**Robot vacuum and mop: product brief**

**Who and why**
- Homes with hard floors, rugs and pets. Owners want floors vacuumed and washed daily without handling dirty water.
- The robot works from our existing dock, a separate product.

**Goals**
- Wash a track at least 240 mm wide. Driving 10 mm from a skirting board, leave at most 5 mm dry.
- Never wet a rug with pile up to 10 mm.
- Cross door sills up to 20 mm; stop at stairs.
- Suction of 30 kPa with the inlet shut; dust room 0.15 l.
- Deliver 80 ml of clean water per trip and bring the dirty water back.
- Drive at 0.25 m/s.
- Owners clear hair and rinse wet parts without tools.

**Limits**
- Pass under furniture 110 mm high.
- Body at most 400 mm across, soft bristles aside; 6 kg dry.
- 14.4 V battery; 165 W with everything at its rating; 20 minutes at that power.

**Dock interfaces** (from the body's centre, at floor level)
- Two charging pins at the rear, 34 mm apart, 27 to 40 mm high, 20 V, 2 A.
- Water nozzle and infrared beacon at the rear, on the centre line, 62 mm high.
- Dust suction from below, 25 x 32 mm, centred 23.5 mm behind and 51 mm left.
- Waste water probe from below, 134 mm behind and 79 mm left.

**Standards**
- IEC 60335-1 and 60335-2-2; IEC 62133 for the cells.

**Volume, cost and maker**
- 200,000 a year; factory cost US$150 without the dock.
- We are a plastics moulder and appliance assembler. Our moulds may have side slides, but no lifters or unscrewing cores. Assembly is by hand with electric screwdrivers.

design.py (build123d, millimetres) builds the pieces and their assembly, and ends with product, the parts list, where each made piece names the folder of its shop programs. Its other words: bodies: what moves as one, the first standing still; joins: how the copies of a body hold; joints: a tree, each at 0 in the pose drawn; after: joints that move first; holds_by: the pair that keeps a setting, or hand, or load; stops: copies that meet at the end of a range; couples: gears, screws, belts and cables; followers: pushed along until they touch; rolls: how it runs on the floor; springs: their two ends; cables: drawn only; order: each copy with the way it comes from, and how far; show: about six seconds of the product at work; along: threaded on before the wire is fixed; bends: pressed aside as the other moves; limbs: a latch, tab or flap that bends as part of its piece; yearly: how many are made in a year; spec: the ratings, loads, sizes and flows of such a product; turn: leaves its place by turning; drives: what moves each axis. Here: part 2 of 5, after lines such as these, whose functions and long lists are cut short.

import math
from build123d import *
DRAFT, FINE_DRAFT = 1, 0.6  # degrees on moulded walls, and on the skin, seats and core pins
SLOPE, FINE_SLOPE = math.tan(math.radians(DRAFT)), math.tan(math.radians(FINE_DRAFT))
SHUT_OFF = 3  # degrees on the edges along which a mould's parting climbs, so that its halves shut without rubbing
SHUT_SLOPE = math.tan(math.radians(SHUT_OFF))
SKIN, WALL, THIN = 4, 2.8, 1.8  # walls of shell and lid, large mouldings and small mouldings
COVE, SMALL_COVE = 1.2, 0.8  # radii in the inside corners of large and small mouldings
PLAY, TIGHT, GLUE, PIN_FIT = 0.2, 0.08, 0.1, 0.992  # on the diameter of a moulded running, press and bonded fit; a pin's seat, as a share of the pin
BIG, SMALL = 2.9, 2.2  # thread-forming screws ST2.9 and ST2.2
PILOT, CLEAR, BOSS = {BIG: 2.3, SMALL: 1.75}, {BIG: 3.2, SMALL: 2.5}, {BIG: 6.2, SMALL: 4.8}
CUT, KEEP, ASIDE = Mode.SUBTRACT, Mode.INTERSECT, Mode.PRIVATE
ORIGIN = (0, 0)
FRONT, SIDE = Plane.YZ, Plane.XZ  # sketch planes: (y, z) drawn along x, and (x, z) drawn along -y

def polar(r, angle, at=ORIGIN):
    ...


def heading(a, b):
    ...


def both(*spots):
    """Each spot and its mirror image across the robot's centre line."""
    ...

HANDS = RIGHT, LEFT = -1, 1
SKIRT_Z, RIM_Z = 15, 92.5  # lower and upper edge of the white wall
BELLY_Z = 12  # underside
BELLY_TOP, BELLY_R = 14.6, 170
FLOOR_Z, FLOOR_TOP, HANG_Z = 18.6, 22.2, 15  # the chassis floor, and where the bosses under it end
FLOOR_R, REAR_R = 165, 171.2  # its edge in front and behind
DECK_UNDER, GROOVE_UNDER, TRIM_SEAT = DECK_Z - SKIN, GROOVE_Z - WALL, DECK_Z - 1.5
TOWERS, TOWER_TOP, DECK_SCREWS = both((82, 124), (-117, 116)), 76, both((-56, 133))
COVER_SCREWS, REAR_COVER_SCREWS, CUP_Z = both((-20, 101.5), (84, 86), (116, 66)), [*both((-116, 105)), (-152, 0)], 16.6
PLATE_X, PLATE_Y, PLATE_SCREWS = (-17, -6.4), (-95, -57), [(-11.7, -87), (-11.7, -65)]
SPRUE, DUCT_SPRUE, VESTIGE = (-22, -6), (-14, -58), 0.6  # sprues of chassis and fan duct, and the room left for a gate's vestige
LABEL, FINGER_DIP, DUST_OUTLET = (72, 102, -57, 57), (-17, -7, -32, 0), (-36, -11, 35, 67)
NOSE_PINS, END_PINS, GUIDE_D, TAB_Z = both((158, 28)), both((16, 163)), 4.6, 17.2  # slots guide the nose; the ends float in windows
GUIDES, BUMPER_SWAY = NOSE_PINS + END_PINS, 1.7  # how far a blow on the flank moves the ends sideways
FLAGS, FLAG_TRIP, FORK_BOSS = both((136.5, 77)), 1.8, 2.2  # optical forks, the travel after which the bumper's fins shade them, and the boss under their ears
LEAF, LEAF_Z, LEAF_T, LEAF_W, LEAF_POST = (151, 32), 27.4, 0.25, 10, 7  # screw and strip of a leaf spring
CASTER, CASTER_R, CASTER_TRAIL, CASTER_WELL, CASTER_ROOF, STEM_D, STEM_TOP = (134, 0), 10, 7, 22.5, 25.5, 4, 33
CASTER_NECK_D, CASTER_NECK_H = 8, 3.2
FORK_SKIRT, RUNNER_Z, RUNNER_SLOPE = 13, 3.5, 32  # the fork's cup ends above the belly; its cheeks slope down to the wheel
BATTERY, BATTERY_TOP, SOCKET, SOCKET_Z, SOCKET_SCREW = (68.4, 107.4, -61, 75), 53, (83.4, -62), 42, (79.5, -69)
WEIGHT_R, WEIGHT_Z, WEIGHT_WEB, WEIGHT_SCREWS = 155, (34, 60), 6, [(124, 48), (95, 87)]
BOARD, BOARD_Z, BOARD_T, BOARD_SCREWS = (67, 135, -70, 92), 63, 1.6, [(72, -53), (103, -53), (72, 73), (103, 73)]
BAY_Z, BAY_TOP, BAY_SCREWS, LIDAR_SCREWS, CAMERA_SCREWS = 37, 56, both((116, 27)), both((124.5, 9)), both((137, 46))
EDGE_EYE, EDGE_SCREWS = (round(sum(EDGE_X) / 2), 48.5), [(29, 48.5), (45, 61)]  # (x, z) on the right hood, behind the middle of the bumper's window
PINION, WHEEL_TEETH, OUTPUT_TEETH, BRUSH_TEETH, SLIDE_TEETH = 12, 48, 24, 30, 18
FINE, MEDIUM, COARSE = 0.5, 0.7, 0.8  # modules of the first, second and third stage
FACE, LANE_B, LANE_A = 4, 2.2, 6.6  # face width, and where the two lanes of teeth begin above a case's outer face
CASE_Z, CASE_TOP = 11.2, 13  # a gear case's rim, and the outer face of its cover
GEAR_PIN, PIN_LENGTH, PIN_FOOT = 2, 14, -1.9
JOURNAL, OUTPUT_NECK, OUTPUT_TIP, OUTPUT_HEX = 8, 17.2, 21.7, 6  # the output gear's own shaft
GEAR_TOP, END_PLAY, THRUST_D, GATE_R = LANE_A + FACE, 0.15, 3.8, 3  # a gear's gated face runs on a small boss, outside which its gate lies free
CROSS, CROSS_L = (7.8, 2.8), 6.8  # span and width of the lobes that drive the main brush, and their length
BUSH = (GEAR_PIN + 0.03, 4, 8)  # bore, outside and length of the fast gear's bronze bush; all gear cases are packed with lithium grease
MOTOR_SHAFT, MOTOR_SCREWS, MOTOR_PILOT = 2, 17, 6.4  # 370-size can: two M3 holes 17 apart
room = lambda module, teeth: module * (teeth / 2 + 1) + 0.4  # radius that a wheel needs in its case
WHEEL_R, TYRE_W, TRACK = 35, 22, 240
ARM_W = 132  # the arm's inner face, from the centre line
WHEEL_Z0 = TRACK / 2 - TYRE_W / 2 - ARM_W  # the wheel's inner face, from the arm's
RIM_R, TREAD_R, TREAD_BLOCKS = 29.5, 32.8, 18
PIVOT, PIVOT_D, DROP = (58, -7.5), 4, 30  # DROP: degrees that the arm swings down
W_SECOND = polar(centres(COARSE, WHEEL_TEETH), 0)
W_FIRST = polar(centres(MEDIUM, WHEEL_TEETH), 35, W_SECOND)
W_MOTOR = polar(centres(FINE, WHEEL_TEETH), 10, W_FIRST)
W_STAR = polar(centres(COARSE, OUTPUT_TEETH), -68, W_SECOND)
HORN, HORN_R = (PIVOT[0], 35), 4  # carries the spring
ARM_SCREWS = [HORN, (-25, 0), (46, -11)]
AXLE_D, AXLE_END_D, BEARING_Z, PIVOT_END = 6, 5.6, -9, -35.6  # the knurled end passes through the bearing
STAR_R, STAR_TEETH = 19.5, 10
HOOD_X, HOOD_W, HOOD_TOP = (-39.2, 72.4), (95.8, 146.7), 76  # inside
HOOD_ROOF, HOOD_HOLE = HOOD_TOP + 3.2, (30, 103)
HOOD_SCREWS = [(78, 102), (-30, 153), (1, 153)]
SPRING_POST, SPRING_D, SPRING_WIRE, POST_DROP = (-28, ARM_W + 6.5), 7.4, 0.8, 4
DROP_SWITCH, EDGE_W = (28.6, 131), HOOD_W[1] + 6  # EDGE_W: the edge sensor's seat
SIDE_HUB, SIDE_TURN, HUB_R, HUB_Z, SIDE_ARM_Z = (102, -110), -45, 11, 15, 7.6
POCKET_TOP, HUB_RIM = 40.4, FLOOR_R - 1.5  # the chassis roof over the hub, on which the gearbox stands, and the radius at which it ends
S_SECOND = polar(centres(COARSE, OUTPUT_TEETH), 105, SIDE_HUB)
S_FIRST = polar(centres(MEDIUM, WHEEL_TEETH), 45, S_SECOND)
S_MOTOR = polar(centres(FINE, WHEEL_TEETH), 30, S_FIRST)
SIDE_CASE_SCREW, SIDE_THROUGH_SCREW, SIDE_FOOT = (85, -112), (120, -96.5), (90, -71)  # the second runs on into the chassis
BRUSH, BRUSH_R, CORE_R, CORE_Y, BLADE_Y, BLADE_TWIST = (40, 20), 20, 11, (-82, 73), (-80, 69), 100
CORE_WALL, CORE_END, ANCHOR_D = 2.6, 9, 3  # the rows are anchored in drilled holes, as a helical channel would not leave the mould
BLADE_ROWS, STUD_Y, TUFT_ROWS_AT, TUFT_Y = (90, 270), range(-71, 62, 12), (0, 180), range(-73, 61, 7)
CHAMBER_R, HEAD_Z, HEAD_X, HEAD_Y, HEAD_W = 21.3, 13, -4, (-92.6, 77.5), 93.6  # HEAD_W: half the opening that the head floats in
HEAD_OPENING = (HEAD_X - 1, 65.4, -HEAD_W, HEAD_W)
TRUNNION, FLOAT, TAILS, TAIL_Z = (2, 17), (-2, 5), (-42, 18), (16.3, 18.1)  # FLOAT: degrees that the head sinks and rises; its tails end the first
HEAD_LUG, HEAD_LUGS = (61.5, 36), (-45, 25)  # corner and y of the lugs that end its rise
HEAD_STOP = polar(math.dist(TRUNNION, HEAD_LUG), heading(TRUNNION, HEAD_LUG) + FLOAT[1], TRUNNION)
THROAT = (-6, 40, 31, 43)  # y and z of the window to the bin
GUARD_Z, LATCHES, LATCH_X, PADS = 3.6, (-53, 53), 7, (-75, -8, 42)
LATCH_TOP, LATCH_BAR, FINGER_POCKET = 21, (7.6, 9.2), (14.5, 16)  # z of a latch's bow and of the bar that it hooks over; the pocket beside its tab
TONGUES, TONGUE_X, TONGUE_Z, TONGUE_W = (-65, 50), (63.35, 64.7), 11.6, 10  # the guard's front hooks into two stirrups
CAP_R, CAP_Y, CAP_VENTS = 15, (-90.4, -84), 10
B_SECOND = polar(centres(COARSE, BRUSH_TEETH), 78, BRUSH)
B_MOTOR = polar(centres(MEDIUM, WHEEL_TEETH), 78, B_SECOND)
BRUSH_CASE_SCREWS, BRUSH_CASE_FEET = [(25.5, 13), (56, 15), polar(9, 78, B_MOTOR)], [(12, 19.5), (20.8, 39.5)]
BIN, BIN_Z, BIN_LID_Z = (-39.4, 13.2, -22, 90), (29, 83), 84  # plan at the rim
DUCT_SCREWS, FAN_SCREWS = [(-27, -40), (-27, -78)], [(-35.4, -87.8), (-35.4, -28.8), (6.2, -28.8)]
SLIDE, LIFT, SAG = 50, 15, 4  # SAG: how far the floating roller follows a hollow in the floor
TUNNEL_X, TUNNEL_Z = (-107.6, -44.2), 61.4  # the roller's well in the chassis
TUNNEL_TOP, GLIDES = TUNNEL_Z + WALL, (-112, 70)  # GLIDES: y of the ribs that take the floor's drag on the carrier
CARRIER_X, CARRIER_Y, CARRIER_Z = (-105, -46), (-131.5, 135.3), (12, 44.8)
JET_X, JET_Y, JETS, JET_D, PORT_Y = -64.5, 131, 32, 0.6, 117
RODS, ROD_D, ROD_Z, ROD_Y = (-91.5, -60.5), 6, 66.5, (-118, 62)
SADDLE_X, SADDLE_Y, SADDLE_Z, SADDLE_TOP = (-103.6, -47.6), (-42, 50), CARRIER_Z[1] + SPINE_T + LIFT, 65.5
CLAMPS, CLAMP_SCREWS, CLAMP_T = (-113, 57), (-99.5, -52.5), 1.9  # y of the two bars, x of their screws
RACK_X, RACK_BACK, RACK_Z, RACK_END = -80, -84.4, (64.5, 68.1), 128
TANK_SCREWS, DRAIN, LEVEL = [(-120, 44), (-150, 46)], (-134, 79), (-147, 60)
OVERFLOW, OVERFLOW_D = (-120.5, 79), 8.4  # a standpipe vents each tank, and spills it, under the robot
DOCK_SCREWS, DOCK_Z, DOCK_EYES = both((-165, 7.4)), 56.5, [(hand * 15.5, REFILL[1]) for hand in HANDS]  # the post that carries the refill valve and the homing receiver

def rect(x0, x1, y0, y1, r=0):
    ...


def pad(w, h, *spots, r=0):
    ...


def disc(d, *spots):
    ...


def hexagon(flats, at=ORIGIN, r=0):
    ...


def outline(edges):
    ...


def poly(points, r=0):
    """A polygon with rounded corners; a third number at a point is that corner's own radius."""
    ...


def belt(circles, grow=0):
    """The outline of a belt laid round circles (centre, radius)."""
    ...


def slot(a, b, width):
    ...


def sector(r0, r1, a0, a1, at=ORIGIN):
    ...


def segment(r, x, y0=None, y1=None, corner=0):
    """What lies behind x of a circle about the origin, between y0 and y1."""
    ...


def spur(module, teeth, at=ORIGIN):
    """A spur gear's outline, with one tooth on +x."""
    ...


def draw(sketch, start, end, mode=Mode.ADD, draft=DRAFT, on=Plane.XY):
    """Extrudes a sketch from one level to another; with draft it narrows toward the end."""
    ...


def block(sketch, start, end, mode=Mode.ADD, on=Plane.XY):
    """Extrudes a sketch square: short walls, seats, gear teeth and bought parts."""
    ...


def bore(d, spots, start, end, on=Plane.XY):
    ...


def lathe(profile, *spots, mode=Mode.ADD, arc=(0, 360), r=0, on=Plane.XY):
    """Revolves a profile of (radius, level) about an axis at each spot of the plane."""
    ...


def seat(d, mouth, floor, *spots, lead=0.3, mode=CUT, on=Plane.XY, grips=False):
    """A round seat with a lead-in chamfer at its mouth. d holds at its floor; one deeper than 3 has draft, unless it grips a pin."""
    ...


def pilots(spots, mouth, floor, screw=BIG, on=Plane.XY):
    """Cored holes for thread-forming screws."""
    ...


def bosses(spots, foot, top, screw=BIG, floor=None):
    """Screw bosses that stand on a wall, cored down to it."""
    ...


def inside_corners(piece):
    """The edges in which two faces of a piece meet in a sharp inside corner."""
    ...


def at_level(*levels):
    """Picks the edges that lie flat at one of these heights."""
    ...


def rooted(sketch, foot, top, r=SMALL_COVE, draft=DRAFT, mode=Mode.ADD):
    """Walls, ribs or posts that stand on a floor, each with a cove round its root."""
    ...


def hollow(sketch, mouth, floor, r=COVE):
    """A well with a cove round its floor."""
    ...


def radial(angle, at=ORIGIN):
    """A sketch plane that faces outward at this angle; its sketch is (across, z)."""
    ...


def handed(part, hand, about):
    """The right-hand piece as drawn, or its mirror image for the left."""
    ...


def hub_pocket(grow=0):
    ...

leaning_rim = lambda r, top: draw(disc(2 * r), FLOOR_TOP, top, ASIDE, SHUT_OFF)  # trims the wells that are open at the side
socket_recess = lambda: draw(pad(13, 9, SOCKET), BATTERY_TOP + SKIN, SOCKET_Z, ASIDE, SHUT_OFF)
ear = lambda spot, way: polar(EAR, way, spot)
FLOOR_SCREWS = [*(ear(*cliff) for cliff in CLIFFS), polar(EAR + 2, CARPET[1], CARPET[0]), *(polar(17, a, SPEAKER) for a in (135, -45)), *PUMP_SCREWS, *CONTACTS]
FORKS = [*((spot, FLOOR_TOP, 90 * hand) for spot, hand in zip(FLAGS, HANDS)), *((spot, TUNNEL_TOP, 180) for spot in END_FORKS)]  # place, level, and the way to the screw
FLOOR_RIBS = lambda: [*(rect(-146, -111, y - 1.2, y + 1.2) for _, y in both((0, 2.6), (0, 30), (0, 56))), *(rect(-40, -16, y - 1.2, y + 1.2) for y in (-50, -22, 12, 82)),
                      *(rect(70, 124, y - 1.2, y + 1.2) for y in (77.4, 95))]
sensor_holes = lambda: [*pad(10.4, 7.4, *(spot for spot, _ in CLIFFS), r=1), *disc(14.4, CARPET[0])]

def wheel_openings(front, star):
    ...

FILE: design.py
def make_chassis():
    (t0, t1), (b0, b1, c0, c1), (d0, d1, e0, e1) = TUNNEL_X, BATTERY, DUST_OUTLET
    clamp_screws, bin_foot = [(x, y) for x in CLAMP_SCREWS for y in CLAMPS], (BIN_Z[1] - BIN_Z[0]) * SLOPE
    with BuildPart() as chassis:
        block([*disc(2 * FLOOR_R), segment(REAR_R, 0)], FLOOR_Z, FLOOR_TOP)
        # wells that open downward
        add(rooted(rect(t0 - WALL, t1 + WALL, -200, 200), FLOOR_TOP, TUNNEL_TOP, COVE, mode=ASIDE) & leaning_rim(REAR_R, TUNNEL_TOP))
        rooted(rect(b0 - WALL, b1 + SKIN, c0 - WALL, c1 + SKIN, 5), FLOOR_TOP, BATTERY_TOP + SKIN, COVE)
        block(rect(HEAD_OPENING[1] - COVE, b0 - WALL, c0 - 5, c1 + 5), FLOOR_TOP, FLOOR_TOP + COVE, CUT)  # this wall runs straight on into the brush head's opening
        rooted(disc(2 * (CASTER_WELL + WALL), CASTER), FLOOR_TOP, CASTER_ROOF + WALL, COVE)
        add(rooted(hub_pocket(WALL), FLOOR_TOP, POCKET_TOP, COVE, mode=ASIDE) & leaning_rim(HUB_RIM, POCKET_TOP))
        rooted(disc(12.4, *TOWERS[:2]), FLOOR_TOP, TOWER_TOP, COVE)
        draw(disc(12.4, *TOWERS[2:]), FLOOR_TOP, TOWER_TOP)
        draw(slot(TOWERS[0], polar(5, heading(TOWERS[0], SIDE_HUB), TOWERS[0]), 8), FLOOR_TOP, POCKET_TOP - 1)
        rooted(rect(d0 - 2.4, d1 + 2.4, e0 - 11.4, e1 + 2.4, 4), FLOOR_TOP, BIN_Z[0])
        # walls and ribs
        for r, thick, arc, top in ((REAR_R - 0.2, 3.2, (136, 168), TOWER_TOP), (REAR_R - 0.2, 3.2, (192, 224), TOWER_TOP), (FLOOR_R - 0.6, 3.6, (34, 60), TOWER_TOP + 4)):
            add(rooted(sector(r - thick, r, *arc), FLOOR_TOP, top, draft=FINE_DRAFT, mode=ASIDE) & block(disc(2 * r + 0.2), FLOOR_TOP, top, ASIDE))
        draw([rect(x + 4, t0 - 0.5, y - 4, y + 4) for x, y in TOWERS[2:]], FLOOR_TOP, TUNNEL_TOP)
        rooted(rect(t1 + 1, HEAD_X - 2, BIN[3] + 0.5, BIN[3] + 3.4), FLOOR_TOP, TOWER_TOP, draft=FINE_DRAFT)
        draw(rect(t1 - 1, t1 + 2, -76, 90), TUNNEL_TOP, TOWER_TOP)
        draw(rect(t0 - 2, t0 + 1, -104, 104), TUNNEL_TOP, TOWER_TOP - 4)
        rooted([rect(TOWERS[1][0] + 0.6, TOWERS[1][0] + 4.2, c1 + 1, TOWERS[1][1] - 3.4), rect(b0 + 2, b0 + 5.6, -HOOD_W[0] + 2.6, c0 - 1)], FLOOR_TOP, BATTERY_TOP + 2,
               draft=FINE_DRAFT)
        joints = inside_corners(chassis).filter_by(GeomType.LINE).filter_by_position(Axis.Y, -HOOD_W[0], HOOD_W[0])  # where these walls meet the wells
        fillet([edge for edge in joints if edge.bounding_box().size.Z > 30 and abs((edge @ 0.5).Y - BIN[3]) > 2], SMALL_COVE)
        draw([sector(FLOOR_R - 4.2, FLOOR_R - 0.6, *arc) for arc in ((-7, 7), (-26, -21), (21, 26))], FLOOR_TOP, BAY_Z - 1)
        rooted([rect(b1 + 1, b1 + 13, y - 1.4, y + 1.4) for y in (38, 56, 72)], FLOOR_TOP, WEIGHT_Z[0])
        rooted([rect(t1 + 1, HEAD_X - 3, y - 1, y + 1) for y in (-17, 4, 82)], FLOOR_TOP, BIN_Z[0])
        draw([*(rect(t1 + 1, BIN[0] + bin_foot, y - 1.2, y + 1.2) for y in (-10, 76)), rect(-26.2, -23.8, BIN[3] - bin_foot, BIN[3] + 1.5)], FLOOR_TOP, BIN_Z[0] + 12)  # hold the bin against its seals
        for y in HEAD_LUGS:
            block(poly([(HEAD_OPENING[1], FLOOR_TOP), (b0 - 1, FLOOR_TOP), (b0 - 1, HEAD_STOP[1]), (HEAD_OPENING[1] - (HEAD_STOP[1] - FLOOR_TOP) * SHUT_SLOPE, HEAD_STOP[1])]),
                  -y - 1.5, -y + 1.5, on=SIDE)
        draw([rect(HEAD_STOP[0] - 2.6, b0 - 1, y - 1.5, y + 1.5) for y in HEAD_LUGS], HEAD_STOP[1], HEAD_STOP[1] + 9)  # upper stop of the brush head
        rooted([*(rect(HEAD_X - 10, b0, y - 1.2, y + 1.2) for _, y in both((0, 105.2))), *FLOOR_RIBS()], FLOOR_Z, BELLY_TOP + 0.2)
        draw(pad(7.2, 7.2, SPRUE, r=3.4), FLOOR_Z, BELLY_TOP + 0.1)
        draw([rect(x - LEAF_POST, x + 0.1, y - 2.6, y + 2.6) for x, y in both(LEAF)], FLOOR_TOP, LEAF_Z + 3.4)
        block([*disc(GUIDE_D + 3, *NOSE_PINS), *pad(13, 6, *((x, y - 2.6 * hand) for (x, y), hand in zip(END_PINS, HANDS)), r=1)], FLOOR_Z, TAB_Z + 0.2)
        draw(rect(DOCK_SCREWS[0][0] - 1.6, DOCK_SCREWS[0][0] + 1.6, DOCK_SCREWS[0][1], DOCK_SCREWS[1][1]), FLOOR_TOP, DOCK_Z - 1)
        draw(rect(RODS[0] + 3.6, RACK_BACK - 0.1, CLAMPS[1] - 5, CLAMPS[1] + 7), TUNNEL_TOP, RACK_Z[1])  # backs the rack opposite its pinion
        draw([rect(TRUNNION[0] - 4, TRUNNION[0] + 4, y - 3.5, y + 3.5) for _, y in both((0, HEAD_W + 4.5))], FLOOR_Z, HANG_Z)
        # bosses
        rooted(disc(6.4, *both(*HOOD_SCREWS), *DUCT_SCREWS), FLOOR_Z, HANG_Z)
        draw(disc(6.4, *COVER_SCREWS, *REAR_COVER_SCREWS), FLOOR_Z, CUP_Z)
        draw(disc(6.4, *COVER_SCREWS, *REAR_COVER_SCREWS), FLOOR_TOP, FLOOR_TOP + 2.4)
        draw(disc(4.9, *FLOOR_SCREWS, *PLATE_SCREWS), FLOOR_Z, HANG_Z + 0.4)
        draw(disc(9, CASTER), CASTER_ROOF + WALL, STEM_TOP)
        rooted(disc(CASTER_NECK_D + 2 * WALL, CASTER), CASTER_ROOF + WALL, CASTER_ROOF + CASTER_NECK_H + 2.4)
        draw([rect(x - 4.6, x + 4.6, y - back, y + front) for x in RODS for y, back, front in zip(CLAMPS, (7.4, 5.4), (5.4, 7.4))], TUNNEL_TOP, ROD_Z + 1)
        # hollows
        hollow(rect(t0, t1, -200, 200), FLOOR_Z, TUNNEL_Z)
        draw([rect(a, b, y - 1.3, y + 1.3) for a, b in ((t0 - 0.8, CARRIER_X[0] - 0.15), (CARRIER_X[1] + 0.15, t1 + 0.8)) for y in GLIDES], TUNNEL_Z, FLOOR_Z,
             draft=FINE_DRAFT)
        hollow(rect(*BATTERY, 2.5), FLOOR_Z, BATTERY_TOP)
        hollow(disc(2 * CASTER_WELL, CASTER), FLOOR_Z, CASTER_ROOF)
        hollow(hub_pocket(), FLOOR_Z, POCKET_TOP - WALL)
        draw(disc(8.2, *TOWERS), FLOOR_Z, TOWER_TOP - 2.4, CUT)
        draw(rect(d0, d1, e0 - 9, e1, 2), FLOOR_Z, BIN_Z[0], CUT)
        draw(disc(3, SPRUE), FLOOR_TOP, BELLY_TOP + 2.2, CUT)
        bore(6, [DUCT_SPRUE], FLOOR_TOP - VESTIGE, FLOOR_TOP)
        draw([rect(TRUNNION[0] - 2.15, TRUNNION[0] + 2.15, y - 5, y + 5) for _, y in both((0, HEAD_W + 4.5))], HANG_Z, TRUNNION[1] + 2.1, CUT)
        draw([rect(x - ROD_D / 2 - 0.1, x + ROD_D / 2 + 0.1, ROD_Y[0] - 0.3, ROD_Y[1] + 0.3) for x in RODS], ROD_Z + 2, ROD_Z - ROD_D / 2, CUT)
        block([rect(*HEAD_OPENING, 1), *wheel_openings(64, lambda tip: ((64, 170), (27, 170), (27, tip))), *sensor_holes(), *disc(16, DRAIN), *disc(OVERFLOW_D, *both(OVERFLOW)),
               *disc(CLEAR[BIG], *both(*TANK_SCREWS)), *(rect(x + 3, x + 24, y - 1.8, y + 1.8) for x, y in FLAGS)], FLOOR_Z, FLOOR_TOP, CUT)
        block([rect(SADDLE_X[0] - 0.4, SADDLE_X[1] + 0.4, SADDLE_Y[0] - SLIDE, SADDLE_Y[1]),
               poly([(-70, PORT_Y - SLIDE - 3.6), (-48, PORT_Y - SLIDE - 3.6), (-48, PORT_Y + 6), (-62, PORT_Y + 6), (-62, 148), (-70, 148)], 2)], TUNNEL_Z, TUNNEL_TOP,
              CUT)
        add(socket_recess(), mode=CUT)
        bore(12.6, [SIDE_HUB], POCKET_TOP - WALL, POCKET_TOP)
        bore(CLEAR[BIG], TOWERS, TOWER_TOP - 3, TOWER_TOP)
        seat(CASTER_NECK_D + PLAY, CASTER_ROOF, CASTER_ROOF + CASTER_NECK_H, CASTER)
        seat(STEM_D + PLAY / 2, CASTER_ROOF + CASTER_NECK_H, STEM_TOP, CASTER)
        bosses(BOARD_SCREWS, BATTERY_TOP + SKIN, BOARD_Z, floor=BATTERY_TOP + 1.2)
        bosses(BAY_SCREWS, FLOOR_TOP, BAY_Z)
        bosses(WEIGHT_SCREWS, FLOOR_TOP, WEIGHT_Z[0])
        bosses([SOCKET_SCREW], FLOOR_TOP, SOCKET_Z, SMALL, SOCKET_Z - 9)
        bosses([SIDE_FOOT, SIDE_THROUGH_SCREW], FLOOR_TOP, POCKET_TOP, SMALL, POCKET_TOP - 9)
        bosses(DOCK_SCREWS, FLOOR_TOP, DOCK_Z, SMALL, DOCK_Z - 9)
        bosses(DECK_SCREWS, TUNNEL_TOP, DECK_UNDER - 2)
        bosses(clamp_screws, TUNNEL_TOP, ROD_Z + ROD_D / 2, floor=TUNNEL_Z)
        pilots([*both(*HOOD_SCREWS), *DUCT_SCREWS], FLOOR_TOP, HANG_Z)
        pilots([*COVER_SCREWS, *REAR_COVER_SCREWS], CUP_Z, FLOOR_TOP + 2.4)
        pilots(FLOOR_SCREWS, FLOOR_TOP, HANG_Z + 0.4, SMALL)
        pilots(PLATE_SCREWS, HANG_Z + 0.4, FLOOR_TOP, SMALL)
        for spot, z, way in FORKS:
            bosses([ear(spot, way)], z, z + FORK_BOSS, SMALL, FLOOR_Z if z == FLOOR_TOP else TUNNEL_Z)
        pilots([(y, LEAF_Z) for _, y in both(LEAF)], LEAF[0] + 0.1, LEAF[0] - LEAF_POST - 0.1, SMALL, FRONT)
    return chassis.part


def belly(r, rim=1.3):
    lathe([(0, BELLY_Z), (r - 14, BELLY_Z, 30), (r, BELLY_TOP - rim), (r, BELLY_TOP), (0, BELLY_TOP)])


def screw_cups(spots):
    draw(disc(10, *spots), BELLY_TOP, CUP_Z)
    draw(disc(6.6, *spots), BELLY_Z, BELLY_TOP, CUT)
    bore(CLEAR[BIG], spots, BELLY_TOP, CUP_Z)


hub_collar = lambda: draw(hub_pocket(2), BELLY_TOP, FLOOR_Z, ASIDE) & draw(disc(2 * FLOOR_R - 8), BELLY_TOP, FLOOR_Z, ASIDE, SHUT_OFF)


def make_bottom_cover():
    d0, d1, e0, e1 = DUST_OUTLET
    with BuildPart() as cover:
        belly(BELLY_R, 1)  # slopes up to the bumper, and rides onto a sill
        block(rect(-200, TUNNEL_X[1], -200, 200), BELLY_Z, BELLY_TOP, CUT)
        add(hub_collar())
        draw([*disc(2 * CASTER_WELL + 4, CASTER), rect(d0 - 2, d1 + 2, e0 - 2, e1 + 2, 4), rect(TUNNEL_X[1], TUNNEL_X[1] + 2.2, -160, 160)], BELLY_TOP, FLOOR_Z)
        block([*disc(GUIDE_D + 4, *GUIDES), *pad(6, 6, *both((TRUNNION[0], HEAD_W + 4.5)))], BELLY_TOP, SKIRT_Z - 0.1)
        block(disc(GUIDE_D, *GUIDES), BELLY_TOP, TAB_Z + 0.2)
        screw_cups(COVER_SCREWS)
        draw([hub_pocket(), *disc(2 * CASTER_WELL, CASTER), rect(*DUST_OUTLET, 2)], BELLY_Z, FLOOR_Z, CUT)
        block([rect(*HEAD_OPENING, 1), *wheel_openings(58.5, lambda tip: ((58.5, tip),)), *sensor_holes(),
               rect(PLATE_X[0] - 0.2, HEAD_X, PLATE_Y[0] - 0.2, PLATE_Y[1] + 0.2, 2), *disc(8, *TOWERS[:2])], BELLY_Z, BELLY_TOP, CUT)
        bore(7, [SPRUE], BELLY_TOP - VESTIGE, BELLY_TOP)
        block(rect(*LABEL, 3), BELLY_Z, BELLY_Z + 0.3, CUT)
        draw(rect(*FINGER_DIP, 2), BELLY_Z, BELLY_Z + 1.2, CUT, 45)
    return cover.part


def make_rear_cover():
    with BuildPart() as cover:
        belly(REAR_R)
        block(rect(TUNNEL_X[0], 200, -200, 200), BELLY_Z, BELLY_TOP, CUT)
        drain = lambda width: slot(DRAIN, OVERFLOW, width)
        draw([rect(TUNNEL_X[0] - 2.2, TUNNEL_X[0], -130, 130), drain(23)], BELLY_TOP, FLOOR_Z)
        screw_cups(REAR_COVER_SCREWS)
        draw(drain(19), BELLY_Z, FLOOR_Z, CUT)
        bore(7, TOWERS[2:], BELLY_Z, BELLY_TOP)
        bore(OVERFLOW_D, both(OVERFLOW)[:1], BELLY_Z, BELLY_TOP)
    return cover.part


def make_service_plate():
    with BuildPart() as plate:
        block(rect(*PLATE_X, *PLATE_Y, 2), BELLY_Z, BELLY_Z + 2)
        block(disc(8, *PLATE_SCREWS), BELLY_Z + 2, HANG_Z + 0.4)
        bore(5, PLATE_SCREWS, BELLY_Z, BELLY_Z + THIN)
        bore(CLEAR[SMALL], PLATE_SCREWS, BELLY_Z, HANG_Z + 0.4)
    return plate.part


def make_lidar_bay():
    """A black tray, open to the slot, that carries the lidar and the camera."""
    funnel = lambda g: poly([(120 - g, -21 - g / 2), (152 - g, -66 - g), (175, -66 - g), (175, 66 + g), (152 - g, 66 + g), (120 - g, 21 + g / 2)])
    with BuildPart() as bay:
        draw(funnel(2.4), BAY_Z, BAY_TOP)
        block([slot((x, y), (x + 8, y), 8) for x, y in BAY_SCREWS], BAY_Z, BAY_Z + 2.4)
        draw(funnel(0), BAY_TOP, BAY_Z + 2, CUT)
        draw(disc(2 * FLOOR_R - 2), BAY_Z, BAY_TOP, KEEP)
        bosses(CAMERA_SCREWS, BAY_Z, BAY_TOP, SMALL, BAY_TOP - 6)
        draw(disc(4.9, *LIDAR_SCREWS), BAY_Z, BAY_Z - 3.2)
        pilots(LIDAR_SCREWS, BAY_Z + 2, BAY_Z - 3.2, SMALL)
        bore(CLEAR[BIG], BAY_SCREWS, BAY_Z, BAY_Z + 2.4)
    return bay.part


def make_counterweight():
    """Keeps the caster down when the tanks are full and the roller is raised."""
    (z0, z1), (_, x, _, y) = WEIGHT_Z, BATTERY
    with BuildPart() as weight:
        block(poly([(x + 5, 32), (123, 32), (131, 44), (131, 53), (138, 53), *(polar(WEIGHT_R, a) for a in range(23, 54, 10)), (89, 116), (89, y + 6), (x + 5, y + 6, 6)],
                   2), z0, z1)
        bore(6.4, WEIGHT_SCREWS, z0 + WEIGHT_WEB, z1)
        bore(CLEAR[BIG], WEIGHT_SCREWS, z0, z1)
    return weight.part


# ---------------------------------------------------------------- caster, about its stem
FORK_TOP, FORK_R = CASTER_ROOF - 0.1, 20.5
STEM_PROFILE = [(0, FORK_TOP - 4.6), (3.1, FORK_TOP - 4.6), (3.4, FORK_TOP - 4.3), (3.4, FORK_TOP - 3.4), (2, FORK_TOP - 3.4), (2, STEM_TOP + 1.9), (1.7, STEM_TOP + 2.2),
                (0, STEM_TOP + 2.2)]
CASTER_AXLE_PROFILE = [(0, -11), (1.2, -11), (1.5, -10.5), (1.5, 10.7), (1.2, 11), (0, 11)]
CLIP_Z = STEM_TOP + 0.15


def make_caster_fork():
    """Its cheeks are runners: they lift the nose onto a sill until the wheel rolls over the edge."""
    nose, run = 17, (FORK_SKIRT - RUNNER_Z) / math.tan(math.radians(RUNNER_SLOPE))
    runner = poly([(-nose, FORK_TOP), (-nose, FORK_SKIRT), (-CASTER_TRAIL - 3, RUNNER_Z, 4), (nose - run, RUNNER_Z, 6), (nose, FORK_SKIRT), (nose, FORK_TOP)])
    with BuildPart() as fork:
        lathe([(0, FORK_TOP), (6, FORK_TOP), (6.2, FORK_TOP - 0.6), (FORK_R - 0.25, FORK_TOP - 0.6, 3), (FORK_R, FORK_SKIRT), (FORK_R - 2.1, FORK_SKIRT),
               (FORK_R - 2.3, FORK_TOP - 2.6), (4.6, FORK_TOP - 2.6), (4.4, FORK_TOP - 3.4), (0, FORK_TOP - 3.4)])
        add([draw(rect(-19, 19, y - 1.2, y + 1.2), FORK_TOP - 2.6, 0, ASIDE) & block(runner, -12, 12, ASIDE, SIDE) & draw(disc(2 * FORK_R - 1.6), 0, FORK_TOP, ASIDE)
             for y in (-9.4, 9.4)])
        fillet(inside_corners(fork).filter_by(lambda edge: edge.length > 5 and (edge @ 0.5).Z > FORK_SKIRT and math.hypot((edge @ 0.5).X, (edge @ 0.5).Y) > 7), COVE)
        draw(disc(CASTER_NECK_D), FORK_TOP, FORK_TOP + CASTER_NECK_H - 0.1)
        seat(STEM_D * PIN_FIT, FORK_TOP - 3.4, FORK_TOP + CASTER_NECK_H, grips=True)
        bore(3 * PIN_FIT, [(-CASTER_TRAIL, CASTER_R)], -12, 12, SIDE)
    return fork.part


def make_caster_wheel():
    half = [(CASTER_R, 1), (CASTER_R - 1.4, 7.6, 1), (CASTER_R - 3.4, 7.6), (CASTER_R - 3.2 - 0.4, 1), (3.7, 1), (3.5, 8.1), (0, 8.1)]
    with BuildPart() as wheel:
        lathe([(CASTER_R, 0), *half[1:], *((p[0], -p[1], *p[2:]) for p in half[:0:-1])])
        for way in (-1, 1):
            seat(3 + PLAY / 2, 8.1 * way, 0)
    return wheel.part


def make_caster_axle():
    """Knurled at the end that goes in last."""
    with BuildPart() as axle:
        lathe(CASTER_AXLE_PROFILE)
    return axle.part


def make_caster_stem():
    """Knurled under its head."""
    with BuildPart() as stem:
        lathe(STEM_PROFILE)
        lathe([(1.6, CLIP_Z), (3, CLIP_Z), (3, CLIP_Z + 0.65), (1.6, CLIP_Z + 0.65)], mode=CUT)  # DIN 6799 3.2
    return stem.part


# ---------------------------------------------------------------- gears
def make_pinion(module=FINE):
    with BuildPart() as pinion:
        block(spur(module, PINION), 0, FACE)
        bore(MOTOR_SHAFT, [ORIGIN], 0, FACE)
    return pinion.part


def cored_wheel(module, teeth, z, hub, web_at):
    """A moulded wheel: toothed rim, thin web and hub."""
    rim, web = module * (teeth / 2 - 1.6) - 1.8, 1.6
    block(spur(module, teeth), z, z + FACE)
    low, high = (z + web, z + FACE) if web_at == "bottom" else (z + FACE - web, z)
    lathe([(hub / 2 + 0.2, low), (rim - 0.2, low), (rim, high), (hub / 2, high)], mode=CUT)


def on_pin():
    block(disc(4.6), THIN + END_PLAY, GEAR_TOP)
    seat(GEAR_PIN + PLAY, THIN + END_PLAY, GEAR_TOP)


def make_first_gear():
    with BuildPart() as gear:
        cored_wheel(FINE, WHEEL_TEETH, LANE_A, 7.4, "bottom")
        block(spur(MEDIUM, PINION), LANE_B, LANE_A)
        on_pin()
    return gear.part


def make_second_gear(bushed=False):
    """In the main brush's drive it turns at 3000 rpm, on a bronze bush."""
    foot = THIN + END_PLAY
    with BuildPart() as gear:
        cored_wheel(MEDIUM, WHEEL_TEETH, LANE_B, 7.4 if bushed else 6, "top")
        block(spur(COARSE, PINION), LANE_B + FACE, LANE_A + FACE)
        if bushed:
            block(disc(7), foot, GEAR_TOP)
            seat(BUSH[1] * PIN_FIT, foot, foot + BUSH[2], grips=True)
            bore(GEAR_PIN + 0.6, [ORIGIN], foot, CASE_Z)
        else:
            on_pin()
    return gear.part


def make_wheel_gear():
    with BuildPart() as gear:
        cored_wheel(COARSE, WHEEL_TEETH, LANE_A, 10.4, "top")
        draw(disc(10.6), GEAR_TOP, LANE_B)
        seat(AXLE_D + 0.1, LANE_B, LANE_B + 3.6)
        seat(AXLE_D - TIGHT, LANE_B + 3.6, CASE_Z, lead=0.08, grips=True)
    return gear.part


def cross(grow=0):
    tip, half = CROSS[0] / 2 + grow, CROSS[1] / 2 + grow
    return poly([(*polar(math.hypot(u, v), 90 * k + heading(ORIGIN, (u, v))), r) for k in range(4) for u, v, r in ((tip, -half, 0.9), (tip, half, 0.9), (half, half, 0.6))])


def journal_gear(teeth):
    block(spur(COARSE, teeth), LANE_A, LANE_A + FACE)
    block(disc(JOURNAL + 2.4), LANE_A + FACE, CASE_Z - 0.15)
    block(disc(JOURNAL + 0.03), LANE_A + FACE, OUTPUT_NECK)
    draw(disc(12), LANE_A, LANE_A + 2, CUT)
    draw(disc(4.4), LANE_A, OUTPUT_NECK - 2, CUT)


def make_output_gear():
    """Drives a climbing wheel or the side brush by its hexagon; they are screwed against its shoulder, clear of the gate on its end."""
    tip = OUTPUT_TIP - VESTIGE
    with BuildPart() as gear:
        journal_gear(OUTPUT_TEETH)
        draw(hexagon(OUTPUT_HEX), OUTPUT_NECK, tip)
        pilots([ORIGIN], tip, LANE_A, SMALL)
    return gear.part


def make_brush_gear():
    """Drives the main brush by the flanks of four lobes, which taper so that the brush tilts out."""
    with BuildPart() as gear:
        journal_gear(BRUSH_TEETH)
        draw(cross(), OUTPUT_NECK, OUTPUT_NECK + CROSS_L, draft=3)
    return gear.part


def motor_screws(motor, gear, pitch=MOTOR_SCREWS):
    return [polar(pitch / 2, heading(motor, gear) + a, motor) for a in (90, -90)]


def gear_case(circles, pins, motor):
    """A gear case's tub, with the seats of its pins and its motor."""
    draw(belt(circles, THIN + 0.2), 0, CASE_Z)
    hollow(belt(circles, 0.15), CASE_Z, THIN, SMALL_COVE)
    draw(disc(5, *pins), 0, PIN_FOOT - 1.1)
    seat(GEAR_PIN * PIN_FIT, THIN, PIN_FOOT, *pins, grips=True)
    bore(MOTOR_PILOT + 0.1, [motor], 0, THIN)
    bore(3.2, motor_screws(motor, pins[0]), 0, THIN)


def gear_cover(circles, pins, output=None, thrust=GEAR_TOP + END_PLAY):
    """A gear case's cover, with the bush for an output gear."""
    block(belt(circles, THIN), CASE_Z, CASE_TOP)
    block(disc(THRUST_D, *pins), CASE_TOP, thrust)
    seat(GEAR_PIN + 0.06, thrust, PIN_FOOT + PIN_LENGTH + 0.05, *pins, lead=0.15)
    if output:
        draw(disc(12, output), CASE_TOP, OUTPUT_NECK - 0.3)
        seat(JOURNAL + PLAY, CASE_Z, OUTPUT_NECK, output)


# ---------------------------------------------------------------- wheel module
ARM_ROOM = [(ORIGIN, room(COARSE, WHEEL_TEETH)), (W_STAR, room(COARSE, OUTPUT_TEETH)), (PIVOT, 4.4), (W_MOTOR, 12.2)]

ARM_EARS = lambda: [belt([(HORN, HORN_R), ((HORN[0] - 3, 22), 8)]), belt([(ARM_SCREWS[1], 3.2), ((-17, 0), 6)])]


def make_wheel_arm(hand=RIGHT):
    fender_r, fender_arc = WHEEL_R + 1.2, (130, 205)
    with BuildPart() as arm:
        block([*ARM_EARS(), sector(18, fender_r + THIN, *fender_arc)], 0, THIN)
        gear_case(ARM_ROOM, [W_FIRST, W_SECOND], W_MOTOR)
        draw(sector(fender_r - 0.3, fender_r + THIN, *fender_arc), 0, WHEEL_Z0, draft=0.8)
        draw(disc(17.4), 0, BEARING_Z - 1.5)
        draw(disc(13.9), THIN, BEARING_Z + 5, CUT)
        seat(13 + GLUE, BEARING_Z + 5, BEARING_Z)  # 686 bearing
        bore(11.4, [ORIGIN], BEARING_Z, BEARING_Z - 1.5)
        draw(disc(9.6, PIVOT), 0, PIVOT_END, draft=0.8)
        fillet(inside_corners(arm).filter_by(at_level(0, THIN)), SMALL_COVE)
        draw(disc(5.8, PIVOT), THIN, PIVOT_END + 3, CUT, 0.8)
        seat(PIVOT_D + PLAY, PIVOT_END, PIVOT_END + 3, PIVOT)
        bore(CLEAR[SMALL], ARM_SCREWS, 0, THIN)
    return handed(arm.part, hand, Plane.XY)


def make_arm_cover(hand=RIGHT):
    with BuildPart() as cover:
        block(ARM_EARS(), CASE_Z, CASE_TOP)
        gear_cover(ARM_ROOM, [W_FIRST, W_SECOND], W_STAR)
        bosses(ARM_SCREWS, CASE_Z, THIN, SMALL)
        block(disc(8, PIVOT), CASE_TOP, CASE_TOP + 1.2)
        seat(PIVOT_D + PLAY, CASE_TOP + 1.2, CASE_Z, PIVOT)
        seat(AXLE_D + PLAY, CASE_Z, CASE_TOP)
    return handed(cover.part, hand, Plane.XY)


AXLE_PROFILE = [(0, -18), (2.4, -18), (AXLE_END_D / 2, -17.4), (AXLE_END_D / 2, BEARING_Z), (3, BEARING_Z + 0.4), (3, -4), (4, -4), (4.1, -3), (4, -2), (3, -2), (3, 12.6), (2.6, CASE_TOP), (0, CASE_TOP)]


def make_wheel_axle():
    """Knurled under the hub and under the gear."""
    with BuildPart() as axle:
        lathe(AXLE_PROFILE)
    return axle.part


PIVOT_L = HOOD_W[1] - HOOD_W[0] + 2 * THIN
PIVOT_PROFILE = [(0, 0), (PIVOT_D / 2 - 0.4, 0), (PIVOT_D / 2, 0.6), (PIVOT_D / 2, PIVOT_L), (3.2, PIVOT_L), (3.2, PIVOT_L + 0.8), (2.8, PIVOT_L + 1.2),
                 (0, PIVOT_L + 1.2)]


def make_pivot_pin():
    """Knurled under its head, where it is pressed into the hood."""
    with BuildPart() as pin:
        lathe(PIVOT_PROFILE)
    return pin.part


def make_wheel_hub():
    outer, boss = WHEEL_Z0 + TYRE_W, BEARING_Z - 2
    with BuildPart() as hub:
        lathe([(0, WHEEL_Z0), (RIM_R - 0.3, WHEEL_Z0), (RIM_R, outer), (RIM_R - 2, outer), (RIM_R - 2.9, WHEEL_Z0 + 3), (5.7, WHEEL_Z0 + 3), (5.2, boss),
               (4, boss), (3.9, BEARING_Z), (0, BEARING_Z)])
        draw([rect(4.5, RIM_R - 1.5, -1, 1).rotate(Axis.Z, 60 * k) for k in range(6)], WHEEL_Z0 + 3, WHEEL_Z0 + 9)
        fillet(inside_corners(hub).filter_by_position(Axis.Z, WHEEL_Z0, WHEEL_Z0 + 8), COVE)
        seat(AXLE_END_D * PIN_FIT, BEARING_Z, AXLE_PROFILE[0][1], grips=True)
    return hub.part


def make_tyre():
    """Two rows of blocks, half a pitch apart."""
    middle, outer, pitch = WHEEL_Z0 + TYRE_W / 2, WHEEL_Z0 + TYRE_W, 360 / TREAD_BLOCKS
    with BuildPart() as tyre:
        for turn, edge in ((0, WHEEL_Z0), (pitch / 2, outer)):
            draw(poly([polar(r, turn + pitch * (k + a)) for k in range(TREAD_BLOCKS) for r, a in ((TREAD_R, -0.37), (WHEEL_R, -0.28), (WHEEL_R, 0.28), (TREAD_R, 0.37))]),
                 middle, edge)
        lathe([(0, WHEEL_Z0), (RIM_R - 0.3, WHEEL_Z0), (RIM_R, outer), (0, outer)], mode=CUT)
    return tyre.part


def make_climbing_wheel():
    pitch = 360 / STAR_TEETH
    teeth = lambda root, tip, foot, crest, r: poly([polar(radius, pitch * (k + a)) for k in range(STAR_TEETH)
                                                    for radius, a in ((root, -foot), (tip, -crest), (tip, crest), (root, foot))], r)
    with BuildPart() as star:
        draw(teeth(STAR_R - 3.5, STAR_R, 0.4, 0.24, 1.2), OUTPUT_NECK, OUTPUT_TIP + 1.3)
        draw(teeth(STAR_R - 5.8, STAR_R - 2.2, 0.18, 0.09, 0.5), OUTPUT_NECK, OUTPUT_TIP - 1, CUT)
        draw(disc(11.4), OUTPUT_TIP - 1, OUTPUT_NECK)
        draw(hexagon(OUTPUT_HEX + 0.1), OUTPUT_NECK, OUTPUT_TIP, CUT)
        bore(CLEAR[SMALL], [ORIGIN], OUTPUT_TIP, OUTPUT_TIP + 2)
    return star.part


def swung(spot, angle):
    """Where a point of the arm stands when the arm has dropped by this angle."""
    return polar(math.dist(PIVOT, spot), heading(PIVOT, spot) + angle, PIVOT)


star_notch = lambda: draw(rect(W_STAR[0] - 7.8, W_STAR[0] + 10.3, -HOOD_W[1] - 4, -HOOD_W[1] + 2), FLOOR_TOP, WHEEL_R + W_STAR[1] + 7, ASIDE, SHUT_OFF)


def make_wheel_hood(hand=RIGHT):
    """The frame of a wheel module, open below."""
    (x0, x1), (w0, w1), spring_z = HOOD_X, HOOD_W, WHEEL_R + HORN[1]
    plan = lambda g: poly([(x0 - g, -w1 - g), (x1 + g, -w1 - g, 5 + g), (x1 + g, -w0 + g), (x0 - g, -w0 + g)], 2.5 + g)
    right = lambda spots: [(x, -w) for x, w in spots]
    rest, stop = WHEEL_R + ARM_ROOM[0][1] + THIN, swung(HORN, DROP)[0] - HORN_R
    with BuildPart() as hood:
        draw(plan(THIN), FLOOR_TOP, HOOD_ROOF)
        fillet(hood.edges().filter_by(at_level(HOOD_ROOF)), COVE + THIN)
        add(block(plan(THIN), FLOOR_TOP, FLOOR_TOP + 0.5, ASIDE) - block(plan(0.9), FLOOR_TOP, FLOOR_TOP + 0.5, ASIDE), mode=CUT)  # clears the chassis's coves
        block([slot((x, y), (x - 4, y) if x > x1 else (x, y + 4), 8) for x, y in right(HOOD_SCREWS)], FLOOR_TOP, FLOOR_TOP + 2.4)
        hollow(plan(0), FLOOR_TOP, HOOD_TOP)
        draw(rect(-1.2, 1.2, -w1 - 0.3, -ARM_W - CASE_Z + 0.3), HOOD_TOP, rest + 0.25)  # stop of the raised arm
        draw(rect(stop - 2.4, stop + 0.05, -w1 - 0.3, -ARM_W - CASE_Z + 0.3), HOOD_TOP, spring_z - 8)  # stop of the dropped arm
        bosses(right([SPRING_POST]), HOOD_TOP, spring_z - POST_DROP, SMALL, HOOD_TOP - 0.6)
        add(star_notch(), mode=CUT)
        bore(CLEAR[BIG], right(HOOD_SCREWS), FLOOR_TOP, FLOOR_TOP + 2.4)
        x, y = right([DROP_SWITCH])[0]
        draw([rect(x - 3.6, x + 5.4, y - 3.3, y + 3.3), *disc(8, *right([HOOD_HOLE]))], HOOD_ROOF, HOOD_TOP, CUT)  # switch, motor lead
        draw(disc(BOSS[SMALL], (x - 7, y)), HOOD_TOP, HOOD_TOP - 4)
        pilots([(x - 7, y)], HOOD_ROOF, HOOD_TOP - 2.6, SMALL)
        bore(PIVOT_D * PIN_FIT, [(PIVOT[0], WHEEL_R + PIVOT[1])], w0 - 3, w1 + 3, SIDE)
        if hand == RIGHT:
            draw(disc(5, *EDGE_SCREWS), w1 + 0.5, EDGE_W, on=SIDE)
            pilots(EDGE_SCREWS, EDGE_W, w1 + 0.5, SMALL, SIDE)
    return handed(hood.part, hand, Plane.XZ)


# ---------------------------------------------------------------- side brush; its gearbox lies upside down, so its plan is mirrored
flip = lambda *spots: [(x - SIDE_HUB[0], SIDE_HUB[1] - y) for x, y in spots]
SIDE_ROOM = list(zip(flip(SIDE_HUB, S_SECOND, S_FIRST, S_MOTOR, SIDE_CASE_SCREW, SIDE_THROUGH_SCREW),
                     (room(COARSE, OUTPUT_TEETH), room(MEDIUM, WHEEL_TEETH), room(FINE, WHEEL_TEETH), 12.2, 2.9, 2.9)))
SIDE_Z = POCKET_TOP + CASE_TOP
HUB_TOP = SIDE_Z - OUTPUT_NECK
ARM_CENTRE, ARM_R, ARM_ARC, ARM_D = (24, -5), 22, (78, 165), 6.4  # the curved arm: (outward, forward) from the hub
FORK_ARMS, SOCKET_L, TUFT_D = (78, 112), (6, 13), 2.8  # where on the arm each socket begins, and its length
SOCKETS = [(polar(length, way, polar(ARM_R, start, ARM_CENTRE)), way) for start, length, way in zip(FORK_ARMS, SOCKET_L, (-12, -40))]
TUFT_ROWS = [(0, 0, 0, 2.2, 1.6), (12, -1.2, -4, 3.6, 1.6), (30, -6, -6.3, 6.5, 1.4), (49, -14, -6.9, 11, 1.2)]  # x, y, z, width, height; bent by the floor, and short enough to clear the wheel


def make_side_gear_case():
    with BuildPart() as case:
        gear_case(SIDE_ROOM, flip(S_FIRST, S_SECOND), flip(S_MOTOR)[0])
        bore(CLEAR[SMALL], flip(SIDE_CASE_SCREW, SIDE_THROUGH_SCREW), 0, THIN)
    return case.part


def make_side_gear_cover():
    foot, column = flip(SIDE_FOOT, SIDE_THROUGH_SCREW)
    with BuildPart() as cover:
        block(slot(foot, polar(9, heading(foot, flip(S_FIRST)[0]), foot), 8), CASE_Z, CASE_TOP)
        gear_cover(SIDE_ROOM, flip(S_FIRST, S_SECOND), ORIGIN)
        bosses(flip(SIDE_CASE_SCREW), CASE_Z, THIN, SMALL)
        draw(disc(5.2, column), CASE_Z, THIN)
        seat(CLEAR[SMALL], THIN, CASE_TOP, column, lead=0.1)
        bore(CLEAR[SMALL], [foot], CASE_Z, CASE_TOP)
    return cover.part


def make_tuft():
    """A bundle of nylon, along x from its socket's mouth."""
    with BuildPart() as tuft:
        block(disc(TUFT_D), -5, 0.4, on=FRONT)
        add(Solid.make_loft([(radial(-0.6 * x, (x, y)) * pad(width, height, (0, z))[0]).outer_wire() for x, y, z, width, height in TUFT_ROWS]))
    return tuft.part


hub_skirt = lambda: lathe([(0, SIDE_ARM_Z), (HUB_R + (HUB_Z - SIDE_ARM_Z) * SHUT_SLOPE, SIDE_ARM_Z), (HUB_R, HUB_Z), (0, HUB_Z)], mode=ASIDE)  # bounds the arm's root


def make_side_brush_hub():
    socket, dome, r = HUB_TOP - (OUTPUT_TIP - OUTPUT_NECK), SIDE_ARM_Z - 2.4, ARM_D / 2
    with BuildPart() as hub:
        lathe([(0, dome), (4.4, dome, 2), (7.4, SIDE_ARM_Z + 2.6, 4), (7.9, HUB_Z), (HUB_R, HUB_Z), (HUB_R - 0.4, HUB_TOP), (0, HUB_TOP)])
        with BuildSketch(Plane((*polar(ARM_R, ARM_ARC[0], ARM_CENTRE), SIDE_ARM_Z), x_dir=(*polar(1, ARM_ARC[0]), 0), z_dir=(*polar(1, ARM_ARC[0] + 90), 0))):
            Circle(r)
        revolve(axis=Axis((*ARM_CENTRE, 0), (0, 0, 1)), revolution_arc=ARM_ARC[1] - ARM_ARC[0])
        for (mouth, way), length, (root, end) in zip(SOCKETS, SOCKET_L, ((r, r + 0.2), (r - 1, r - 0.4))):
            lathe([(0, -length), (root, -length), (end, 0), (TUFT_D / 2, 0), (TUFT_D / 2, -5), (0, -5)], (0, SIDE_ARM_Z), on=radial(way, mouth))
        add(draw(sector(ARM_R - r - 0.3, ARM_R + r + 0.3, 125, ARM_ARC[1] + 3, ARM_CENTRE), HUB_Z, SIDE_ARM_Z, ASIDE) & hub_skirt())
        block(poly([(1 - HUB_R, HUB_Z), (-HUB_R - 3, HUB_Z, 2.5), (-HUB_R - 2.8, HUB_Z + 8, 2.5), (1 - HUB_R, HUB_Z + 8)]), -1, 1, on=FRONT)  # finger lug
        lathe([(5, HUB_TOP), (HUB_R - 2.2, HUB_TOP), (HUB_R - 2.6, HUB_Z + 2), (5.4, HUB_Z + 2)], mode=CUT)
        draw(disc(2.7, polar(ARM_R, 152, ARM_CENTRE)), HUB_Z + 2, SIDE_ARM_Z + 0.8, CUT)  # cores out the arm's root
        draw(hexagon(OUTPUT_HEX + 0.1), HUB_TOP, socket, CUT)
        draw(disc(5.8), dome - 2, socket - 1.8, CUT)
        bore(CLEAR[SMALL], [ORIGIN], socket - 2, socket)
    return hub.part


# ---------------------------------------------------------------- brush head
HEAD_TOP = HEAD_Z + THIN
CHAMBER_X = (BRUSH[0] - CHAMBER_R - THIN, BRUSH[0] + CHAMBER_R + THIN)
about_brush = lambda *spots: [(x - BRUSH[0], BRUSH[1] - z) for x, z in spots]  # the gear case's sketch, seen from the left
BRUSH_ROOM = list(zip(about_brush(BRUSH, B_SECOND, B_MOTOR, *BRUSH_CASE_SCREWS[:2]), (room(COARSE, BRUSH_TEETH), room(MEDIUM, WHEEL_TEETH), 13.4, 1.6, 1.6)))
TAB_X = BRUSH[0] - CHAMBER_R + 0.4  # the end cap's tab


def arch(r, y0, y1, mode=Mode.ADD, foot=HEAD_Z):
    """A round-topped vault along the brush, with draft on its sides and ends."""
    (x, z), lean = BRUSH, (BRUSH[1] - foot) * SLOPE
    shoulder = [polar(r, a, BRUSH) for a in (DRAFT, 90, 180 - DRAFT)]
    section = outline([Edge.make_three_point_arc(*shoulder),
                       *(Edge.make_line(a, b) for a, b in ((shoulder[2], (x - r - lean, foot)), ((x - r - lean, foot), (x + r + lean, foot)),
                                                           ((x + r + lean, foot), shoulder[0])))])
    add(block(section, -y1 - 1, -y0 + 1, ASIDE, SIDE) & draw(rect(0, 80, y0, y1), foot, z + r + 1, ASIDE), mode=mode)


latch_span = lambda y, a, b: sorted((y + math.copysign(1, y) * a, y + math.copysign(1, y) * b))
latch_window = lambda y: draw(rect(LATCH_X - 5.2, LATCH_X + 5.2, *latch_span(y, -6.2, 3.3)), HEAD_TOP, LATCH_BAR[1], ASIDE, SHUT_OFF)
TAIL_ROOT = HEAD_X - 0.1


def make_brush_housing():
    (y0, y1), (t0, t1, z0, z1), (x, z) = HEAD_Y, THROAT, TRUNNION
    with BuildPart() as housing:
        arch(CHAMBER_R + THIN, y0, y1)
        block([rect(HEAD_X, CHAMBER_X[0] + 1, y0, y1), rect(HEAD_X, x + 4, y1, -y0)], HEAD_Z, HEAD_TOP)
        fillet(inside_corners(housing).sort_by(SortBy.LENGTH)[-1], SMALL_COVE)
        draw(rect(CHAMBER_X[0] - 0.12, BRUSH[0] - 2, t0 - 5, t1 + 5), HEAD_Z, z1 + 3.8)
        draw([rect(x - 3.8, x + 3.8, *sorted((hand * 84, hand * -y0))) for hand in HANDS], HEAD_TOP, z + 3.8)
        for y in TAILS:
            block(poly([(TAIL_ROOT, HEAD_Z), (HEAD_X + 2.6, HEAD_Z), (HEAD_X + 2.6, TAIL_Z[0]), (TAIL_ROOT - (TAIL_Z[0] - HEAD_Z) * SHUT_SLOPE, TAIL_Z[0])]), -y - 4, -y + 4, on=SIDE)
        draw([rect(HEAD_X - 8, HEAD_X + 2.6, y - 4, y + 4) for y in TAILS], *TAIL_Z)
        draw([rect(BRUSH[0] + 10, HEAD_LUG[0] + 0.2, y - 1.2, y + 1.2) for y in HEAD_LUGS], HEAD_LUG[1] - 12, HEAD_LUG[1])
        for y in TONGUES:
            legs = [(y + way * (TONGUE_W / 2 + 1.5) - 1.2, y + way * (TONGUE_W / 2 + 1.5) + 1.2) for way in (-1, 1)]
            block([rect(CHAMBER_X[1] - 1, TONGUE_X[1], *leg) for leg in legs], HEAD_Z, HEAD_Z + 3)
            block([rect(*TONGUE_X, *leg) for leg in legs], TONGUE_Z - 0.1, HEAD_Z)
            block(rect(*TONGUE_X, legs[0][0], legs[1][1]), TONGUE_Z - 1.9, TONGUE_Z - 0.1)
        for (a, b), foot in zip(BRUSH_CASE_FEET, (HEAD_TOP, 26)):
            draw(rect(a - 2.5, a + 2.5, y1 - 10.4, y1 - (foot - HEAD_Z) * SLOPE), foot, b + 2.4)
        arch(CHAMBER_R, y0 + THIN, y1 - THIN, CUT)
        hollow(rect(CHAMBER_X[0] + THIN - 0.12, BRUSH[0] - 4, t0 - 3, t1 + 3, 1.6), HEAD_Z, z1 + 2, SMALL_COVE)
        add(draw(rect(CHAMBER_X[0] + 1, CHAMBER_X[1] - 1, CAP_Y[0] + 2, CAP_Y[0] + 4.6), BRUSH[1] + CHAMBER_R + 1, BRUSH[1],
                 ASIDE) & block(disc(2 * CHAMBER_R + 1, BRUSH), 80, 100, ASIDE, SIDE))
        fillet(inside_corners(housing).filter_by_position(Axis.Y, CAP_Y[0] + 3.5, CAP_Y[1] - 1).filter_by(lambda edge: (edge @ 0.5).X > CHAMBER_X[0] + 1), SMALL_COVE)
        bore(2 * CAP_R + 0.2, [BRUSH], -CAP_Y[0] - 1, -CAP_Y[1], SIDE)
        arch(10.3, y1 - 4, y1 + 3, CUT)
        arch(CAP_R - 2.4, y0 - 3, y0 + 2.9, CUT)
        bore(5.4, [B_SECOND], -y1 - 1, 3.2 - y1, SIDE)
        block(rect(t0, t1, z0, z1, 3), CHAMBER_X[0] - 1, CHAMBER_X[0] + 3, CUT, FRONT)
        for y in LATCHES:  # a stirrup under a window
            draw(rect(LATCH_X - 6.6, LATCH_X + 6.6, *latch_span(y, 0.88, 4.6)), HEAD_Z, LATCH_BAR[0])
            add(latch_window(y), mode=CUT)
        pilots(BRUSH_CASE_FEET, -y1, 8.6 - y1, SMALL, SIDE)
        for hand in HANDS:
            seat(4 * PIN_FIT, hand * -y0, hand * 85, TRUNNION, on=SIDE, grips=True)
    return housing.part


GUARD_Y = (HEAD_Y[0], HEAD_Y[1] - 0.4)
INTAKE = (BRUSH[0] - 14.5, BRUSH[0] + 14.5, -86, 71)
FELT_STRIPS = [(40, -89.2), (40, 74)]
FELT_STRIP, FELT_PAD, GUARD_LIP, EXHAUST_FOAM = (24, 3.4, 1.5), (7, 10, 1), (3, INTAKE[3] - INTAKE[2], 2), (21.4, 13.4, 10, 2)  # length, width, thickness
GUARD_FLOOR, LATCH_W, HOOK_UNDER, GUARD_NOTCH = GUARD_Z + THIN, 8.4, LATCH_BAR[1] + 0.1, 20.6  # GUARD_NOTCH clears the brush's bearing
latch_taper = lambda y: draw(pad(LATCH_W, 16, (LATCH_X, y)), GUARD_FLOOR, LATCH_TOP + 1, ASIDE, SHUT_OFF)
HAIR_SEAL, FIBRE_RING = (20, 12, 1), (30, 2 * CORE_R, 2)  # outside, inside, thickness


def make_brush_guard():
    (y0, y1), front, floor = GUARD_Y, CHAMBER_X[1], GUARD_FLOOR
    tray = lambda section, inset, z: block(section, -y1 - 1, -y0 + 1, ASIDE, SIDE) & draw(rect(-20, 80, y0 + inset, y1 - inset), HEAD_Z, z, ASIDE)
    with BuildPart() as guard:
        add(tray(poly([(HEAD_X, HEAD_Z), (HEAD_X + 1, GUARD_Z, 4), (front - 6, GUARD_Z, 4), (front + 0.2, HEAD_Z)]), 0, GUARD_Z - 1))
        add(tray(poly([(HEAD_X + THIN, HEAD_Z), (HEAD_X + 2.7, floor, 2.2), (front - 7, floor, 2.2), (front - 1.9, HEAD_Z)]), THIN, GUARD_Z), mode=CUT)
        fillet(inside_corners(guard), SMALL_COVE)
        rooted(rect(CHAMBER_X[0] - 0.1, CHAMBER_X[0] + 1.5, y0 + 1.2, y1 - 1.2), floor, HEAD_Z)
        draw(rect(CHAMBER_X[0] + 1, BRUSH[0] + 14, CAP_Y[0] + 2, CAP_Y[0] + 4.2), floor, HEAD_Z)
        bore(2 * CAP_R + 0.2, [BRUSH], -CAP_Y[0] + 0.2, -CAP_Y[1], SIDE)
        bore(GUARD_NOTCH, [BRUSH], -y1 - 1, 4 - y1, SIDE)
        draw(rect(*INTAKE, 3), floor + 3, GUARD_Z - 1, CUT)
        draw([rect(front - 1.5, TONGUE_X[1], y - TONGUE_W / 2, y + TONGUE_W / 2) for y in TONGUES], HEAD_Z, TONGUE_Z)
        for y in LATCHES:  # a bow whose free leg carries the hook, and ends in a tab in the finger pocket
            way, hook, (length, reach) = math.copysign(1, y), HOOK_UNDER, FINGER_POCKET
            draw(rect(LATCH_X - 7, LATCH_X - 7 + length, *sorted((y - way * 3.95, y + way * reach))), GUARD_Z, floor + 1, CUT)
            bow = [(-5.5, floor), (-3.92, floor), (-3.7, LATCH_TOP - 1.5, 1), (-0.95, LATCH_TOP - 1.5, 1), (-0.65, GUARD_Z - 0.6), (0.65, GUARD_Z - 0.6), (0.75, hook), (1.65, hook),
                   (1.6, hook + 0.5), (0.75, hook + 2.6), (0.6, LATCH_TOP, 2.2), (-5.25, LATCH_TOP, 2.2)]
            add(block(poly([(y + way * a, *rest) for a, *rest in bow]), LATCH_X - 5, LATCH_X + 5, ASIDE, FRONT)
                & (latch_taper(y) + draw(pad(LATCH_W, 16, (LATCH_X, y)), floor, GUARD_Z - 1, ASIDE)))
    return guard.part


def make_pad(length, width, thickness, r=1):
    """Felt, foam or rubber, cut from sheet."""
    with BuildPart() as cut:
        block(pad(length, width, r=r), 0, thickness)
    return cut.part


def make_brush_gear_case():
    motor, second = about_brush(B_MOTOR, B_SECOND)
    with BuildPart() as case:
        block([slot(foot, polar(16, heading(foot, second), foot), 6) for foot in about_brush(*BRUSH_CASE_FEET)], 0, THIN)
        gear_case(BRUSH_ROOM, [second], motor)
        thrust = CASE_TOP - GEAR_TOP - END_PLAY  # this gear faces the other way
        lathe([(1.4, THIN), (2.1, THIN), (2.1, thrust), (1.4, thrust)], second)
        draw(disc(20), 0, -4)
        seat(16 + GLUE, THIN, THIN - 5)  # 688 bearing
        bore(14, [ORIGIN], -4, -3)
        bosses(about_brush(*BRUSH_CASE_SCREWS), THIN, CASE_Z, SMALL)
        bore(CLEAR[SMALL], about_brush(*BRUSH_CASE_FEET), 0, THIN)
    return case.part


def make_brush_gear_cover():
    with BuildPart() as cover:
        gear_cover(BRUSH_ROOM, about_brush(B_SECOND), thrust=CASE_Z)
        bore(CLEAR[SMALL], about_brush(*BRUSH_CASE_SCREWS), CASE_Z, CASE_TOP)
    return cover.part


twist = lambda y: BLADE_TWIST * (y - sum(BLADE_Y) / 2) / (BLADE_Y[1] - BLADE_Y[0])
core_bore = lambda y: CORE_R - CORE_WALL - (y - CORE_Y[0]) * FINE_SLOPE
TUFT_HOLES = [(twist(y) - row, y) for row in TUFT_ROWS_AT for y in TUFT_Y]  # angle and place along the core
STUD_HOLES = [(twist(y) - row, y) for row in BLADE_ROWS for y in STUD_Y]
TUFT_SLANT = math.degrees(math.atan(BRUSH_R * math.radians(BLADE_TWIST) / (BLADE_Y[1] - BLADE_Y[0])))
